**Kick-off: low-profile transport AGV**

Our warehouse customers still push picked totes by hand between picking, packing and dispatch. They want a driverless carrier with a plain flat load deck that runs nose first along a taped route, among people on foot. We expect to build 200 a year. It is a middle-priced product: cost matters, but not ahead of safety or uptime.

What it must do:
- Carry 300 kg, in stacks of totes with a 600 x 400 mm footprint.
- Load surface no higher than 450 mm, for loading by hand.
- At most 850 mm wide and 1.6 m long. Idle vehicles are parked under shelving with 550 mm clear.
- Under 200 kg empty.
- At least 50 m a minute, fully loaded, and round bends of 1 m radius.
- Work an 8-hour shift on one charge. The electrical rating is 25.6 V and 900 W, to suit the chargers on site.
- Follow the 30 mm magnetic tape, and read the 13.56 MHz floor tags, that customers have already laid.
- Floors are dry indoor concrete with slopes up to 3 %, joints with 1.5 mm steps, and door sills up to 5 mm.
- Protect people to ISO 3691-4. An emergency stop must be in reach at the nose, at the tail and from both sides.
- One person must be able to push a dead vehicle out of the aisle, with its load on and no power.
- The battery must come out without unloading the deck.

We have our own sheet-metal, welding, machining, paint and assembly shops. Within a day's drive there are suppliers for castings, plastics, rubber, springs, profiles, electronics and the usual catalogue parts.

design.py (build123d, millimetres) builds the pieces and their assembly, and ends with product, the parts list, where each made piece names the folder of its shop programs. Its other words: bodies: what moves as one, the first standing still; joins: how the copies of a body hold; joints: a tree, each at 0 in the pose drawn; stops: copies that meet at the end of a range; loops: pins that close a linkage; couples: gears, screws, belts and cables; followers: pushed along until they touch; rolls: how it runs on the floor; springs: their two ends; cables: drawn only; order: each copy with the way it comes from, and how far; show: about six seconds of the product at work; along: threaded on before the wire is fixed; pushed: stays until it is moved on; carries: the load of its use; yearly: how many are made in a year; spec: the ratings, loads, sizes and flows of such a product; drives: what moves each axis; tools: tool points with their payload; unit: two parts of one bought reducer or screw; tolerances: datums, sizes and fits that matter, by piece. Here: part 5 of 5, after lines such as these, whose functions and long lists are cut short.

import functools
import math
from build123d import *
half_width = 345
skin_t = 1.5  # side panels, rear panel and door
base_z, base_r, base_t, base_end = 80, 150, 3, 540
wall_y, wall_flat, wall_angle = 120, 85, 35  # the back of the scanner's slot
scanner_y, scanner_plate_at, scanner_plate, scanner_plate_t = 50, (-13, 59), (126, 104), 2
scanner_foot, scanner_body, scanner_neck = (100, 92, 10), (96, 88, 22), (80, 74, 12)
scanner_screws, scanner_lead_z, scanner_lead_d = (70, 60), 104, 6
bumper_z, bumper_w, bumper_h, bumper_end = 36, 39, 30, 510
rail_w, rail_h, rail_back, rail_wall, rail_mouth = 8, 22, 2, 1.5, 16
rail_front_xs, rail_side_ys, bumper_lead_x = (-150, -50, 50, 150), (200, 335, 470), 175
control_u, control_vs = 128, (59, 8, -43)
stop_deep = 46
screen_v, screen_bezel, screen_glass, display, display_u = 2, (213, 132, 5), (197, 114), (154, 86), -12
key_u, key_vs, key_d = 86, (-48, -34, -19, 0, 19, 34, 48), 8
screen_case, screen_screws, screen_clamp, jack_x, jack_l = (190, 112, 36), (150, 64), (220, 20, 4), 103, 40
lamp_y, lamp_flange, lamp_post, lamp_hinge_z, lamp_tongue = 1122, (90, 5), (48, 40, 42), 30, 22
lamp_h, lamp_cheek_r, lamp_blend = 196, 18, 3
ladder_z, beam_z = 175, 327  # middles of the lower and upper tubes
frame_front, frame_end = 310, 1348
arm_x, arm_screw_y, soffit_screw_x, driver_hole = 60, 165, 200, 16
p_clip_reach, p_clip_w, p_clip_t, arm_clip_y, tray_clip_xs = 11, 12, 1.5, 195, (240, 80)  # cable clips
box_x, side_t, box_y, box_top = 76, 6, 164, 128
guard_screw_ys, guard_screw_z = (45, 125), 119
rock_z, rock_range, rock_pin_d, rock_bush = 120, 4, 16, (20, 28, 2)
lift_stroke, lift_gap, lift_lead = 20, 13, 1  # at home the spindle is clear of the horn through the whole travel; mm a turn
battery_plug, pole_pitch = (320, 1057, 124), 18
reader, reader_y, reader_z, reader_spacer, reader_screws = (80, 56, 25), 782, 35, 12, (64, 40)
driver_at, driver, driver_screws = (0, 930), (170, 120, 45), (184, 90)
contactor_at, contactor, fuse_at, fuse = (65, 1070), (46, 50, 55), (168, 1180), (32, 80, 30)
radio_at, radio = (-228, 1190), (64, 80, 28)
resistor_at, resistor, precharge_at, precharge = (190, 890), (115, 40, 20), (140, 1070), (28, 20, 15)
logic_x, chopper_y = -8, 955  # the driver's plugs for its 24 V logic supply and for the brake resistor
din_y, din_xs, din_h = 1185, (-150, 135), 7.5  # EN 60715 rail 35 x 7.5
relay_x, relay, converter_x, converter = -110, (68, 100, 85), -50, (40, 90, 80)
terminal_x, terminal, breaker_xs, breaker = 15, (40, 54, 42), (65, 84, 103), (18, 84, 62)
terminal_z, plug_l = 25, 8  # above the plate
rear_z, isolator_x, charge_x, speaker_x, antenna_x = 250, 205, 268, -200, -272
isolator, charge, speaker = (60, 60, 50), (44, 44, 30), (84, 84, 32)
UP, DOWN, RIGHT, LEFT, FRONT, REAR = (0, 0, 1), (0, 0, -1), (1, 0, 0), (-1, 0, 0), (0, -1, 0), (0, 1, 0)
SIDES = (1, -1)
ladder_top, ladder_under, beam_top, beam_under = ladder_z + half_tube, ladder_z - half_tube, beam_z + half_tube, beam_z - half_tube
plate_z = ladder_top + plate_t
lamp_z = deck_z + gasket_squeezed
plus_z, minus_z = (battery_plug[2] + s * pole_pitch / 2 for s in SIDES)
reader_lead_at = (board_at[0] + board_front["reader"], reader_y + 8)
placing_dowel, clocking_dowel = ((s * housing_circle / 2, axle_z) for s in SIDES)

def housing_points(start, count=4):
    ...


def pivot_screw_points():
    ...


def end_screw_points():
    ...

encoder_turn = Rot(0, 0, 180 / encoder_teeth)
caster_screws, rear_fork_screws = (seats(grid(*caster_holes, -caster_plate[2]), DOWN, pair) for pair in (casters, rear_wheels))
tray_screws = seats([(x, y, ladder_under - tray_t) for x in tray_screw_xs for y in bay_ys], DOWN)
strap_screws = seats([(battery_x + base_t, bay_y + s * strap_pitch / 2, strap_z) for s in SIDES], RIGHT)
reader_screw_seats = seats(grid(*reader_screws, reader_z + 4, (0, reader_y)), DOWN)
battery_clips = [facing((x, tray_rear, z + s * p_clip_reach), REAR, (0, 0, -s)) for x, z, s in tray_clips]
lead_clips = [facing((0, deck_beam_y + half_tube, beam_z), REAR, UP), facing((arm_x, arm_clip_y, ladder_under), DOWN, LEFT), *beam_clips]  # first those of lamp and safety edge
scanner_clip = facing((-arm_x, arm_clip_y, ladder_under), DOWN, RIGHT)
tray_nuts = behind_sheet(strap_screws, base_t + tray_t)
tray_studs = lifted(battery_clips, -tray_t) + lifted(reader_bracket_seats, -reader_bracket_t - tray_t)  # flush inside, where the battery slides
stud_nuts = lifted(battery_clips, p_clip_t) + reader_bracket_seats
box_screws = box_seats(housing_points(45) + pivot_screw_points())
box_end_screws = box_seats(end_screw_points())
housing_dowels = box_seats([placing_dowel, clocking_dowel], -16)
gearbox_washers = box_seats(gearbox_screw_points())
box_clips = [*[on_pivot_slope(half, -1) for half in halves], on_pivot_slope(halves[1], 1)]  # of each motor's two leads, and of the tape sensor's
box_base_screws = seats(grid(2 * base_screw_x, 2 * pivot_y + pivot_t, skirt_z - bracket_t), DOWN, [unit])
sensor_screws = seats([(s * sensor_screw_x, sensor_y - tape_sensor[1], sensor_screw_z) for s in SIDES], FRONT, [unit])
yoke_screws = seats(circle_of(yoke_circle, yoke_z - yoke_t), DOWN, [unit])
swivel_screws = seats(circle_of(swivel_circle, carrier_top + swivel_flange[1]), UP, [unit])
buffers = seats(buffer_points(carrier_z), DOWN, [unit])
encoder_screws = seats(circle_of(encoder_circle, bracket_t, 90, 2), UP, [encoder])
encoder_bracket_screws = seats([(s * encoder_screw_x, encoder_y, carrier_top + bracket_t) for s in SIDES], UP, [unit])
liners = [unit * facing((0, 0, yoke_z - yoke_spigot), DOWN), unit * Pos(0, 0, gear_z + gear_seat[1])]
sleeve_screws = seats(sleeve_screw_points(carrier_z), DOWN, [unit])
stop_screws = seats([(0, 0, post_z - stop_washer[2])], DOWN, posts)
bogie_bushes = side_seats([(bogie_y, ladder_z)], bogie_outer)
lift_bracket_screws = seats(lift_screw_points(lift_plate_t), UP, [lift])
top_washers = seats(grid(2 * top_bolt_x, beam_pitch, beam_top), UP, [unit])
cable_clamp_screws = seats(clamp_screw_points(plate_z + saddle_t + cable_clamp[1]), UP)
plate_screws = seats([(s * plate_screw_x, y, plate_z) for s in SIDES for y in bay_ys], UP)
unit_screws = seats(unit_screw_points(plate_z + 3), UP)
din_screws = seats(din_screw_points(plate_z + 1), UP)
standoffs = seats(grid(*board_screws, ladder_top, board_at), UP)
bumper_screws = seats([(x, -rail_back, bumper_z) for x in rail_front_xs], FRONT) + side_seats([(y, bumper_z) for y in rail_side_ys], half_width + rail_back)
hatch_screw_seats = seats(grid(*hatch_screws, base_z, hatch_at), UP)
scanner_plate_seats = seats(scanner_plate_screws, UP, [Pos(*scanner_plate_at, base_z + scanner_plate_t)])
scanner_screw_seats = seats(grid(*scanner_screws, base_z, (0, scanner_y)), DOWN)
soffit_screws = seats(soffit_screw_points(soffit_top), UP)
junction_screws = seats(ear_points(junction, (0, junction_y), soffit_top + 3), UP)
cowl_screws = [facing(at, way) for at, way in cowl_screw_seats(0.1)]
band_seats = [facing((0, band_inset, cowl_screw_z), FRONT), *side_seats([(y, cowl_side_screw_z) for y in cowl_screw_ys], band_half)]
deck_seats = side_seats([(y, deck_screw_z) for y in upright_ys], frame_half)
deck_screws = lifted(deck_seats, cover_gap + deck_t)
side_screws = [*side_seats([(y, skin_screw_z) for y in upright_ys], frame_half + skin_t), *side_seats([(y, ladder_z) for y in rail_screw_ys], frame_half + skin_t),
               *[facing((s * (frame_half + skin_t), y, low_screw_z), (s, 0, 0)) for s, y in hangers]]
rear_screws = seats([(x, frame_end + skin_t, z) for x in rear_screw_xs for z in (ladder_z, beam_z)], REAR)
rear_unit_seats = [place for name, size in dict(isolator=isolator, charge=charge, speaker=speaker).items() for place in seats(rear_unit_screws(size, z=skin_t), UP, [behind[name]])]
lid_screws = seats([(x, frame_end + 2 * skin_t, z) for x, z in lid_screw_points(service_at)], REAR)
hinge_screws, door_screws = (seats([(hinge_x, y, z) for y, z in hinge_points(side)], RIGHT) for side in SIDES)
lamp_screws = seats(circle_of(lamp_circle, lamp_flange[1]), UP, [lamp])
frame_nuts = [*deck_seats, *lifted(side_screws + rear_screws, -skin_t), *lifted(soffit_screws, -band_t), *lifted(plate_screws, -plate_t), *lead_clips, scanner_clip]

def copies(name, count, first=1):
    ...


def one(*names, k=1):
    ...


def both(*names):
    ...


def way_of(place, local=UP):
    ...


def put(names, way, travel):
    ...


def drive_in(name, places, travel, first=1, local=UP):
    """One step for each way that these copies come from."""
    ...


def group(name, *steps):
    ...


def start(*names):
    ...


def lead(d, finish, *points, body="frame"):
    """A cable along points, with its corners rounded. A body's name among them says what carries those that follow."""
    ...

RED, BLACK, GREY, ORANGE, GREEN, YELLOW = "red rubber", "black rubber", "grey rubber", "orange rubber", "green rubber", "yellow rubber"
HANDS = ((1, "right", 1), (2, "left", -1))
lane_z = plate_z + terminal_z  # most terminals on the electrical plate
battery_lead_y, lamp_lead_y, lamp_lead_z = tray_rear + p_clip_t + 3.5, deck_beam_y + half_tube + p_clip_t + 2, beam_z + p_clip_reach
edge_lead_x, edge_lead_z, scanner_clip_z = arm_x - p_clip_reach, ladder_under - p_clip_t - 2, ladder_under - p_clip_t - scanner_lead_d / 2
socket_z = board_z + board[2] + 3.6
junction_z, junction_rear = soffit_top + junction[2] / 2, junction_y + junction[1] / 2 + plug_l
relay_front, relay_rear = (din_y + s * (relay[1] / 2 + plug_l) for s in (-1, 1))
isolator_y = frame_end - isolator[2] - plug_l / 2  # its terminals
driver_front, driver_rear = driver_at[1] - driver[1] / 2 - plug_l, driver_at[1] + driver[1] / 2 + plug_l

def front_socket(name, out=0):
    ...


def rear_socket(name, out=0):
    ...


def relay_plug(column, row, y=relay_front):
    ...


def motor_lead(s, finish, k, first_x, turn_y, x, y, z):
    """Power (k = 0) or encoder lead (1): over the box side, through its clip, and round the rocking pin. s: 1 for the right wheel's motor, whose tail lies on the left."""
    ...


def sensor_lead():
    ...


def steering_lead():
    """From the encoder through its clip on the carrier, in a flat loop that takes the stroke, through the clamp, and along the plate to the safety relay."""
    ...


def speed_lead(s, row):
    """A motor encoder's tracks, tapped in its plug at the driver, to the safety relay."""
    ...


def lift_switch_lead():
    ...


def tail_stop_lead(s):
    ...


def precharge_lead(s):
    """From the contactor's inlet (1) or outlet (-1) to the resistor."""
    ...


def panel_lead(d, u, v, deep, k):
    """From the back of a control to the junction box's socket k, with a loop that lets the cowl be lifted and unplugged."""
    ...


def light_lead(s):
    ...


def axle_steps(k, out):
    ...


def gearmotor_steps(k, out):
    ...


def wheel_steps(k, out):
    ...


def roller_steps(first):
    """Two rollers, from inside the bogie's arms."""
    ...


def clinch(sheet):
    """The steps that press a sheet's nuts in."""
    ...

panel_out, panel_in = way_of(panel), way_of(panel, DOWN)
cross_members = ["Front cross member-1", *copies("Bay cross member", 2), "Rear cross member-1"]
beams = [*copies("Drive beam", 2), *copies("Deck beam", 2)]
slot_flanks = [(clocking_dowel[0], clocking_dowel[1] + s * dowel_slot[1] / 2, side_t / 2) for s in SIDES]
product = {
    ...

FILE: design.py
    # Supply rails
    #   25.6 V battery (20 to 29.2 V), 80 A fuse, isolator, busbar (16 mm2); the charge socket joins behind the isolator (16 mm2), and is dead when that is off
    #   25.6 V drive rail: 63 A breaker, contactor, motor driver; 2 x 20 A rated, 2 x 60 A for a few seconds
    #     47 ohm across the contactor charges the driver's capacitors in 0.5 s, and keeps them charged
    #     what the battery won't take back in braking goes to the 1.5 ohm resistor from 31 V on: 640 W, against 550 W on the ramp, laden and downhill
    #   24 V control rail: 6 A breaker, converter, 4 A; control board, safety relay, the driver's logic, and through the board all sensors and lamps
    #   25.6 V reader rail: 1 A breaker, through the control board to the tag reader
    #   5 V 0.5 A and 3.3 V 0.2 A are made on the control board
    # Motors and brakes: motor driver's two power plugs and brake outputs, orange leads (2.5 mm2) through the swivel; all five leads there are torsion cable, 180 degrees a metre
    # Motor encoders: motor driver's feedback plugs, green leads through the swivel; two more green leads take their signals on from there to the safety relay
    # Steering encoder: the safety relay, by a lead that is clipped to the carrier and clamped beside the five from the swivel
    # Tape sensor, motor driver, and the safety relay with the steering angle: the board's CAN; tag reader, radio, speaker, touchscreen, pendant: its two RS485 buses
    # Start button and the scanner's warning zones: the board's inputs; lamp and light strips: its outputs; nose trunk and junction box
    # The service port reaches the touchscreen's USB through the junction box
    # The safety relay reads, by the yellow trunk, the nose's emergency stop, edge, scanner, reset button, mode key and the pendant's enable
    #   and by their own leads both emergency stops of the tail, the lift switch, the charge pilot and the contactor's mirror contact
    #   it alone chooses the scanner's field, from both wheels' speeds and the steering angle, which it checks against each other
    #     by four complementary pairs in the yellow trunk: a pair that reads alike, open or shorted, switches the scanner's outputs off
    #   scanner or enable: a ramp, ordered by a wire to the driver and watched by the relay; 0.1 m/s over it, torque-off and brakes come at once
    #     after a good ramp the contactor stays in, and the vehicle goes on when the field is free
    #   emergency stop, edge, charge plug, or the lift off its home: torque-off and brakes at once, and the contactor drops; only the reset button brings it back
    #   where a field is muted, at a dock, it allows 0.15 m/s: the brakes then stop it in 16, within the edge's chamber of 24
    #   its outputs: eight for the scanner's fields, two for torque-off, the ramp, the contactor, and safe and halt to the board
    #   the board reads the rest of the relay's state by CAN, and can't change it
    "cables": [
        lead(7, RED, (battery_plug[0], battery_plug[1] + 26, plus_z), (battery_plug[0], battery_lead_y, plus_z), (fuse_at[0] - 10, battery_lead_y, plus_z),
             (fuse_at[0] - 10, 1272, plus_z), (fuse_at[0], 1272, plate_z + fuse[2] / 2), (fuse_at[0], fuse_at[1] + fuse[1] / 2 + plug_l, plate_z + fuse[2] / 2)),
        lead(7, BLACK, (battery_plug[0], battery_plug[1] + 26, minus_z), (battery_plug[0], battery_lead_y, minus_z), (terminal_x + 8, battery_lead_y, minus_z),
             (terminal_x + 8, 1272, minus_z), (terminal_x + 8, 1272, lane_z), (terminal_x + 8, din_y + terminal[1] / 2, lane_z)),
        lead(7, RED, (fuse_at[0], fuse_at[1] - fuse[1] / 2 - plug_l, plate_z + fuse[2] / 2), (fuse_at[0], 1100, plate_z + fuse[2] / 2), (isolator_x + 15, 1100, plate_z + fuse[2] / 2),
             (isolator_x + 15, 1190, plate_z + fuse[2] / 2), (isolator_x + 15, 1255, rear_z), (isolator_x + 15, frame_end - isolator[2] - plug_l, rear_z)),
        lead(7, RED, (isolator_x - 15, frame_end - isolator[2] - plug_l, rear_z), (isolator_x - 15, din_y + breaker[1] / 2 + 6, rear_z), (140, din_y + breaker[1] / 2 + 6, lane_z),
             (breaker_xs[2] + 9.5, din_y + breaker[1] / 2 + 6, lane_z)),
        lead(7, RED, (breaker_xs[0], din_y - breaker[1] / 2, lane_z), (contactor_at[0], contactor_at[1] + contactor[1] / 2 + plug_l, lane_z)),
        lead(7, RED, (contactor_at[0], contactor_at[1] - contactor[1] / 2 - plug_l, lane_z), (contactor_at[0], driver_rear, lane_z)),
        lead(7, BLACK, (terminal_x, din_y - terminal[1] / 2, lane_z), (terminal_x, driver_rear, lane_z)),
        *[precharge_lead(s) for s in SIDES],
        lead(6, "white rubber", (driver_at[0] + driver[0] / 2 + plug_l, chopper_y, lane_z), (resistor_at[0], chopper_y, plate_z + resistor[2] / 2),
             (resistor_at[0], resistor_at[1] + resistor[1] / 2 + plug_l, plate_z + resistor[2] / 2)),
        lead(7, RED, (charge_x - 8, frame_end - charge[2], rear_z), (charge_x - 8, isolator_y, rear_z), (charge_x - 8, isolator_y, 300), (isolator_x - 15, isolator_y, 300),
             (isolator_x - 15, isolator_y, rear_z + 6)),
        lead(7, BLACK, (charge_x + 8, frame_end - charge[2], rear_z), (charge_x + 8, 1275, rear_z), (charge_x + 8, 1240, beam_z), (terminal_x, 1240, beam_z), (terminal_x, din_y, beam_z),
             (terminal_x, din_y, plate_z + din_h + terminal[2])),
        lead(4, GREY, (charge_x, frame_end - charge[2], rear_z - 12), (charge_x, 1290, rear_z - 12), (charge_x, 1290, plate_z + 4), (relay_x, 1290, plate_z + 4), (relay_x, 1258, lane_z),
             (relay_x, relay_rear, lane_z)),
        lead(4, GREY, (converter_x, din_y - converter[1] / 2 - plug_l, plate_z + 3 * terminal_z), (converter_x, 1100, plate_z + 3 * terminal_z), (logic_x, 1085, lane_z + 20), (logic_x, 1030, lane_z),
             (logic_x, driver_rear, lane_z)),
        lead(3, RED, (breaker_xs[1], din_y - breaker[1] / 2, lane_z), (breaker_xs[1], 1115, lane_z), (breaker_xs[1], 1115, lane_z + terminal_z), (converter_x, 1115, lane_z + terminal_z),
             (converter_x, din_y - converter[1] / 2 - plug_l, lane_z + terminal_z)),
        lead(3, BLACK, (terminal_x - 10, din_y + terminal[1] / 2, lane_z), (terminal_x - 10, 1256, lane_z), (converter_x, 1256, lane_z), (converter_x, din_y + converter[1] / 2 + plug_l, lane_z)),
        lead(3, RED, (breaker_xs[2], din_y - breaker[1] / 2, lane_z), (breaker_xs[2], 1106, lane_z), (breaker_xs[2], 1106, 292), (rear_socket("supply")[0] + 4, 1030, 292),
             (rear_socket("supply")[0] + 4, 1030, socket_z), Vector(rear_socket("supply", -4)) + Vector(4, 0, 0)),
        lead(5, GREY, (converter_x, din_y - converter[1] / 2 - plug_l, lane_z), (converter_x, 1080, lane_z), rear_socket("supply", 55), rear_socket("supply", -4)),
        lead(4, GREY, (converter_x, din_y + converter[1] / 2 + plug_l, lane_z + terminal_z), (converter_x, 1268, lane_z + terminal_z), (relay_x, 1268, lane_z + terminal_z),
             (relay_x, relay_rear, lane_z + terminal_z)),
        lead(5, GREY, relay_plug(1, 1), relay_plug(1, 1, 1085), (-30, 1035, lane_z), (-30, driver_rear, lane_z)),
        lead(4, GREY, relay_plug(1, 2), relay_plug(1, 2, contactor_at[1]), (0, contactor_at[1], plate_z + contactor[2] + 30),
             (*contactor_at, plate_z + contactor[2] + 30), (*contactor_at, plate_z + contactor[2] + plug_l)),
        lead(5, GREY, rear_socket("safety"), rear_socket("safety", 70), relay_plug(-1, 0, 1098), relay_plug(-1, 0)),
        lead(5, GREY, rear_socket("can"), rear_socket("can", 30), (-60, 1023, lane_z), (-60, driver_rear, lane_z)),
        lead(5, GREY, rear_socket("radio"), (radio_at[0], radio_at[1] - radio[1] / 2 - plug_l, socket_z)),
        lead(3, BLACK, (radio_at[0], radio_at[1] + radio[1] / 2 + plug_l, plate_z + 15), (radio_at[0], 1262, plate_z + 15), (antenna_x, 1300, rear_z), (antenna_x, frame_end + skin_t - 14, rear_z)),
        lead(5, GREY, rear_socket("speaker"), rear_socket("speaker", 100), (-165, 1130, socket_z), (-165, 1255, socket_z), (speaker_x + 25, 1288, rear_z), (speaker_x + 25, frame_end - speaker[2], rear_z)),
        lead(4, GREY, rear_socket("lamp"), rear_socket("lamp", 40), (*rear_socket("lamp", 40)[:2], lamp_lead_z), (-60, lamp_lead_y, lamp_lead_z), (130, lamp_lead_y, lamp_lead_z),
             (130, lamp_y, lamp_lead_z), (0, lamp_y, lamp_lead_z), (0, lamp_y, lamp_z + lamp_hinge_z - lamp_tongue / 2 + 0.3)),  # with slack to lift the deck
        lead(5, GREY, front_socket("reader"), (reader_lead_at[0], 840, socket_z), (reader_lead_at[0], 815, plate_z + 32), (*reader_lead_at, plate_z + 32),
             (*reader_lead_at, reader_z + reader[2] / 2), (-100, reader_y, reader_z + reader[2] / 2),
             (-reader[0] / 2 - plug_l, reader_y, reader_z + reader[2] / 2)),
        steering_lead(), speed_lead(-1, 1), speed_lead(1, 2), lift_switch_lead(), *[tail_stop_lead(s) for s in SIDES],
        lead(8, GREY, front_socket("nose"), front_socket("nose", 35), (-270, 800, junction_z + 0.5), (-270, 298, junction_z + 0.5), (-62, 298, junction_z), (-62, junction_rear, junction_z)),
        lead(8, YELLOW, relay_plug(-1, 2), relay_plug(-1, 2, 1012), (-281, 1012, lane_z + 40), (-281, 860, lane_z + 40), (-281, 790, junction_z + 0.5),
             (-281, 278, junction_z + 0.5), (-85, 278, junction_z), (-85, junction_rear, junction_z)),
        *[motor_lead(s, ORANGE, 0, 55, 17, 7, 2.5, rock_z + 10) for s in SIDES],
        *[motor_lead(s, GREEN, 1, None, 6, 6, -6.5, rock_z + 14) for s in SIDES],
        sensor_lead(),
        lead(scanner_lead_d, BLACK, (0, scanner_y + scanner_body[1] / 2 + plug_l, scanner_lead_z), (0, wall_y + 25, scanner_lead_z), (-edge_lead_x, arm_screw_y, scanner_clip_z),
             (-edge_lead_x, arm_clip_y + 18, scanner_clip_z), (0, 248, ladder_under + 3), (0, 282, ladder_z), (0, 282, junction_z), (0, junction_rear, junction_z)),
        lead(4, BLACK, (bumper_lead_x, -rail_w - 5, bumper_z), (bumper_lead_x, 30, bumper_z), (edge_lead_x, arm_screw_y, base_z - 20), (edge_lead_x, arm_screw_y, edge_lead_z),
             (edge_lead_x, arm_clip_y + 14, edge_lead_z), (25, 235, edge_lead_z), (25, 282, ladder_z), (25, 282, junction_z), (25, junction_rear, junction_z)),
        *[light_lead(s) for s in SIDES],
        panel_lead(4, -control_u, control_vs[0], 40, -3), panel_lead(4, -control_u, control_vs[1], 40, -2), panel_lead(5, -control_u, control_vs[2], stop_deep, -1),
        panel_lead(6, 0, screen_v, screen_case[2] + plug_l, 0),
        panel_lead(4, control_u, control_vs[0], 26, 3), panel_lead(4, control_u, control_vs[1], 44, 2), panel_lead(5, control_u, control_vs[2], 26, 1),
    ],
    "order": [
        start("Side rail-1"), put(cross_members, LEFT, 60), put("Side rail-2", LEFT, 60), put(both("Wheel pad"), DOWN, 40), put([*copies("Hanger", 3), "Hinge post-1"], DOWN, 40),
        *drive_in("Bogie boss", bogie_bushes, 100), put(both("Nose arm"), FRONT, 40), put(copies("Upright", 8), UP, 40), put("Cable tray-1", RIGHT, 80), put(beams, UP, 60), put(copies("Deck bearer", 4), UP, 40),
        put(copies("Crush tube", 4), UP, 50), put("Lift bracket-1", REAR, 40),
        group("cowl support", start("Cowl support-1"), *clinch("Cowl support"), put(copies("Cowl rib", 4), DOWN, 40)), put("@cowl support", UP, 60),
        group("nose base", start("Base plate-1"), *clinch("Base plate"), group("hatch frame", start("Hatch frame-1"), *clinch("Hatch frame")), put("@hatch frame", DOWN, 30),
              group("skirt", start("Base skirt-1"), *clinch("Base skirt")), put("@skirt", FRONT, 560), put("Slot wall-1", UP, 40)),
        put("@nose base", FRONT, 450),
        # The frame is powder coated here
        *drive_in("Frame nut", frame_nuts, 20), *drive_in("Bay nut", tray_screws, 20), *drive_in("Hinge nut", hinge_screws, 20),
        *drive_in("Lead clip", lead_clips, 20), put("Scanner lead clip-1", DOWN, 20), *drive_in("Lead clip screw", [*lead_clips, scanner_clip], 30),
        group("bogie", start("Bogie tube-1"), put(both("Bogie pad"), UP, 40), put(both("Bogie arm"), UP, 40),  # welded in a jig and powder coated
              *drive_in("Bogie bush", bogie_bushes, 20), *roller_steps(1)),
        put("@bogie", DOWN, 280), *[{"put": one("Bogie screw", k=k), "path": [[-s * 90, 0, 0], [0, 0, -200]]} for k, _, s in HANDS],
        *[put(one("Caster plate", "Caster fork", "Caster wheel", k=k), DOWN, 140) for k in (1, 2)],
        *[put(one("Rear fork", "Rear wheel", k=k), DOWN, 140) for k in (1, 2)],
        *drive_in("Caster screw", caster_screws, 130), *drive_in("Rear fork screw", rear_fork_screws, 150),
        group("battery bay", start("Battery tray-1"), *drive_in("Tray nut", tray_nuts, 10), *drive_in("Tray stud", tray_studs, 20, local=DOWN), *drive_in("Battery clip", battery_clips, 20),
              group("reader bracket", start("Reader bracket-1"), *clinch("Reader bracket")), put("@reader bracket", FRONT, 40), *drive_in("Stud nut", stud_nuts, 20), put("Tray guard-1", RIGHT, 20),
              put("Reader spacer-1", DOWN, 60), put("Tag reader-1", DOWN, 50), *drive_in("Reader screw", reader_screw_seats, 50)),
        put("@battery bay", DOWN, 150), *drive_in("Tray screw", tray_screws, 30),
        group("drive unit",
              start("Axle housing-1"), *drive_in("Housing dowel", housing_dowels, 20), *axle_steps(1, RIGHT), *axle_steps(2, LEFT), put("Box side-1", RIGHT, 100),
              *[step for k, out in ((1, REAR), (2, FRONT)) for step in (
                  group(f"pivot {k}", start(f"Pivot plate-{k}"), put(f"Rock bush-{k}", out, 20), put(copies("Rock stop", 2, 2 * k - 1), out, 30),
                        group(f"jack {k}", start(f"Tension screw-{k}"), put(f"Tension nut-{k}", [-v for v in out], 20)), put(f"@jack {k}", out, 20)), put(f"@pivot {k}", UP, 130))],
              put(both("Box end"), UP, 120), put("Box side-2", LEFT, 100), *drive_in("Box screw", box_screws, 30), *drive_in("Box end screw", box_end_screws, 30),
              *gearmotor_steps(1, RIGHT), *gearmotor_steps(2, LEFT), *drive_in("Gearbox washer", gearbox_washers, 30), *drive_in("Gearbox screw", gearbox_washers, 30),
              *wheel_steps(1, RIGHT), *wheel_steps(2, LEFT), put("Box base-1", DOWN, 40), *drive_in("Box base screw", box_base_screws, 30),
              put("Debris plate-1", FRONT, 40), put("Tape sensor-1", UP, 110), *drive_in("Sensor screw", sensor_screws, 40),
              *drive_in("Motor lead clip", box_clips[:2], 20), *drive_in("Sensor lead clip", box_clips[2:], 20), *drive_in("Box clip screw", box_clips, 20),

              group("swivel",
                    start("Carrier-1"), *drive_in("Buffer pin", buffers, 20), *drive_in("Buffer", buffers, 30),
                    *[step for k in range(1, 5) for step in (
                        group(f"guide {k}", start(f"Sleeve-{k}"), put(f"Ball bush-{2 * k - 1}", DOWN, 50), put(f"Ball bush-{2 * k}", UP, 50)), put(f"@guide {k}", UP, 40))],
                    group("bearing housing", start("Swivel housing-1"), *[put(one("Swivel bearing cone", "Swivel bearing cup", k=k), way, 30) for k, way in ((1, DOWN), (2, UP))]),
                    put("@bearing housing", UP, 50), *drive_in("Swivel screw", swivel_screws, 40),
                    group("king post", start("Swivel shaft-1"), put("Swivel stop-1", FRONT, 30), put("Yoke dowel-1", DOWN, 20), *drive_in("Cable liner", liners, 60),
                          put("Yoke-1", DOWN, 20), *drive_in("Yoke screw", yoke_screws, 90)),
                    put("@king post", DOWN, 110), put("Grease shield-1", UP, 40), put("Shaft nut-1", UP, 40), put("Swivel gear-1", UP, 30), put("Swivel gear pin-1", RIGHT, 20),
                    group("angle sensor", start("Encoder bracket-1"), put(one("Encoder", "Encoder shaft"), DOWN, 70), *drive_in("Encoder screw", encoder_screws, 30)),
                    put("@angle sensor", REAR, 60), *drive_in("Encoder bracket screw", encoder_bracket_screws, 20), put("Encoder gear-1", UP, 30),
                    put("Encoder gear screw-1", way_of(encoder_turn, RIGHT), 30), put("Sensor lead clip-2", UP, 20), put("Box clip screw-4", UP, 20), put(copies("Spring", 4), UP, 80),
                    group("post plate", start("Top plate-1"), put(copies("Post", 4), DOWN, 40), put(copies("Post washer", 4), UP, 30), put(copies("Post screw", 4), UP, 30)),
                    put("@post plate", UP, 140), put(copies("Stop washer", 4), DOWN, 20), *drive_in("Stop screw", stop_screws, 30),  # a press holds the springs down for these
                    *drive_in("Sleeve screw", sleeve_screws, 30)),  # last, with the slide pressed shut, so that each sleeve has found its post
              put("@swivel", UP, 70), put("Rock pin-1", REAR, 150), put(both("Rock clip"), UP, 20)),
        put("@drive unit", DOWN, 340), *drive_in("Top washer", top_washers, 60), *drive_in("Top bolt", top_washers, 70),
        *roller_steps(3),
        group("lift", start(*one("Lift jack", "Lift spindle", "Lift worm")), put("Lift shaft-1", RIGHT, 30), put("Lift pin-1", UP, 30),
              group("lift switch", start("Lift switch-1"), put("Lift switch nut-1", FRONT, 20)), put("@lift switch", REAR, 20)),
        {"put": ["@lift"], "path": [[0, 170, 0], [-60, 0, 0], [0, 720, 0]]}, *drive_in("Lift bracket screw", lift_bracket_screws, 30),
        group("electrics", start("Electrical plate-1"), *clinch("Electrical plate"), put(copies("Standoff", 4), DOWN, 20), put("Plate grommet-1", UP, 20), put("Edge guard-1", FRONT, 20),
              put("DIN rail-1", UP, 30), *drive_in("DIN screw", din_screws, 30), put(one("Motor driver", "Contactor", "Main fuse", "Radio", "Brake resistor", "Precharge resistor"), UP, 60),
              *drive_in("Unit screw", unit_screws, 70),
              put(one("Safety relay", "Converter", "Terminal block", "Drive breaker", "Control breaker", "Reader breaker"), UP, 60), put("Busbar-1", REAR, 30),
              put("Control board-1", UP, 30), *drive_in("Board screw", standoffs, 30)),
        {"put": ["@electrics"], "path": [[0, 0, 13], [0, 620, 0]]}, *drive_in("Plate screw", plate_screws, 30),
        put("Cable saddle-1", UP, 60), put("Cable clamp-1", UP, 60), *drive_in("Cable clamp screw", cable_clamp_screws, 40),
        put("Bumper rail-1", FRONT, 540), *drive_in("Bumper screw", bumper_screws, 30), put("Safety edge-1", FRONT, 560),
        put("Hatch-1", UP, 30), *drive_in("Hatch screw", hatch_screw_seats, 30), put("Grommet-1", FRONT, 20),
        group("scanner", start(*one("Scanner foot", "Scanner body", "Scanner window", "Scanner cap")), put("Scanner plate-1", DOWN, 20), *drive_in("Scanner screw", scanner_screw_seats, 20)),
        put("@scanner", UP, 130), *drive_in("Scanner plate screw", scanner_plate_seats, 120),
        group("band", start("Soffit-1"), *clinch("Soffit"), group("band strip", start("Band-1"), *clinch("Band")), put("@band strip", FRONT, 410), put(both("Light carrier"), UP, 70),
              put(both("Light strip"), UP, 60), put(both("Lens"), UP, 70), put("Junction box-1", UP, 70), *drive_in("Junction screw", junction_screws, 70)),
        {"put": ["@band"], "path": [[0, 0, 10], [0, -420, 0]]}, *drive_in("Soffit screw", soffit_screws, 70),
        put("Battery-1", RIGHT, 460), put("Battery strap-1", RIGHT, 60), *drive_in("Strap screw", strap_screws, 50), {"put": one("Plus plug", "Minus plug"), "path": [[0, 20, 0], [50, 0, 0]]},
        put("Left panel-1", LEFT, 60),
        group("right side", start("Right panel-1"),
              group("door", start("Battery door-1"), *clinch("Battery door"), put(one("Latch body", "Latch barrel"), RIGHT, 30), put("Latch nut-1", LEFT, 30),
                    put("Latch cam-1", LEFT, 30), put("Latch washer-1", LEFT, 20), put("Latch screw-1", LEFT, 20),
                    put(both("Door stud"), RIGHT, 20), put(both("Crank clip"), LEFT, 20), put(both("Crank clip nut"), LEFT, 20), put("Lift crank-1", LEFT, 30)),
              put("@door", LEFT, 30), *[put(one("Hinge fixed leaf", "Hinge moving leaf", k=k), RIGHT, 20) for k in (1, 2)], *drive_in("Door screw", door_screws, 20)),
        put("@right side", RIGHT, 80), *drive_in("Side screw", side_screws, 30), *drive_in("Hinge screw", hinge_screws, 30),
        group("tail", start("Rear panel-1"), *clinch("Rear panel"), put(one("Isolator", "Charge socket", "Speaker"), FRONT, 40), *drive_in("Rear unit screw", rear_unit_seats, 30),
              put("Charge socket cap-1", REAR, 20), *[put(one("Emergency stop", "Emergency stop head", k=k), REAR, 60) for k in (2, 3)], put(copies("Control nut", 2, 5), FRONT, 60),
              put("Antenna-1", REAR, 30), put("Antenna nut-1", FRONT, 30)),
        put("@tail", REAR, 140), *drive_in("Rear screw", rear_screws, 30), put("Service lid-1", REAR, 20), *drive_in("Lid screw", lid_screws, 20),
        *drive_in("Cover pad", deck_seats + band_seats, 20),
        group("deck", start("Deck-1"), *clinch("Deck")), put("@deck", UP, 90), *drive_in("Deck screw", deck_screws, 30), put("Grommet-2", UP, 20), put("Lamp gasket-1", UP, 20),
        group("lamp", start(*one("Lamp foot", "Lamp stem", "Lamp lens", "Lamp cap")), put("Lamp bolt-1", RIGHT, 80), put("Lamp wing nut-1", LEFT, 30)),
        put("@lamp", UP, 30), *drive_in("Lamp screw", lamp_screws, 20),
        group("cowl",
              group("panel", start("Panel-1"), put(copies("Panel stud", 4), panel_in, 20),
                    *[step for name, first in (("Pendant socket", 3), ("Service port", 1)) for step in (  # an open spanner holds their nuts while the panel is bare
                        put(one(name, f"{name} cap"), panel_out, 60), put(copies("Socket screw", 2, first), panel_out, 20), put(copies("Socket nut", 2, first), panel_in, 40))],
                    put([*one("Touchscreen case", "Touchscreen front", "Touchscreen display"), *copies("Touchscreen key", len(key_vs))], panel_out, 60),
                    put(both("Screen clamp"), panel_in, 50), put(copies("Screen screw", 4), panel_in, 20), put(copies("Jack screw", 4), panel_in, 50),
                    put(both("Push button"), panel_out, 60), *[put(one(*names), panel_out, 60) for names in (("Emergency stop", "Emergency stop head"), ("Selector", "Selector key"))],
                    put(copies("Control nut", 4), panel_in, 60)),
              start("Cowl-1"), put("@panel", panel_out, 70), put(copies("Panel washer", 4), panel_in, 20), put(copies("Panel nut", 4), panel_in, 20)),
        put("@cowl", UP, 180), *drive_in("Cowl screw", cowl_screws, 30),
    ],
    # A box side is located by its inner face, its dowel hole and its slot; its screw holes only give clearance
    "tolerances": {"Box side": {
        "datums": [(0, guard_screw_z, 0), (*placing_dowel, side_t / 2), slot_flanks[0]],
        "features": [{"at": slot_flanks[1], "place": 0.02},
                     *[{"at": (*p, side_t / 2), "size": [0, 0.3]} for p in housing_points(45) + pivot_screw_points() + end_screw_points()]]}},
    "show": [
        {"light": True, "seconds": 0.5},
        {"move": {"roll": 700}, "seconds": 1.3},
        {"move": {"swivel": 60, "right caster": 60, "left caster": 45}, "seconds": 1},
        {"move": {"swivel": -60, "right caster": -45, "left caster": -60}, "seconds": 1.2},
        {"move": {"swivel": 0, "right caster": 0, "left caster": 0}, "seconds": 0.8},
        {"move": {"roll": 1400}, "seconds": 1.3},
        {"move": {"lamp": 90}, "seconds": 0.9},
    ],
    "spec": {
        "size": [2 * (half_width + bumper_w), None, lamp_z + lamp_h],
        "grams": 150000,
        "volts": 25.6, "watts": 900, "run_hours": 8,  # 900 with both motors at their rating; a shift averages 150
        "work": [{"drive": "lift", "by": "hand", "out": "lift spindle", "travel": lift_stroke, "newtons": 2400}],
        "loads": [{"joint": f"{hand} wheel", "newton_metres": 64.8} for _, hand, _ in HANDS],
    },
}
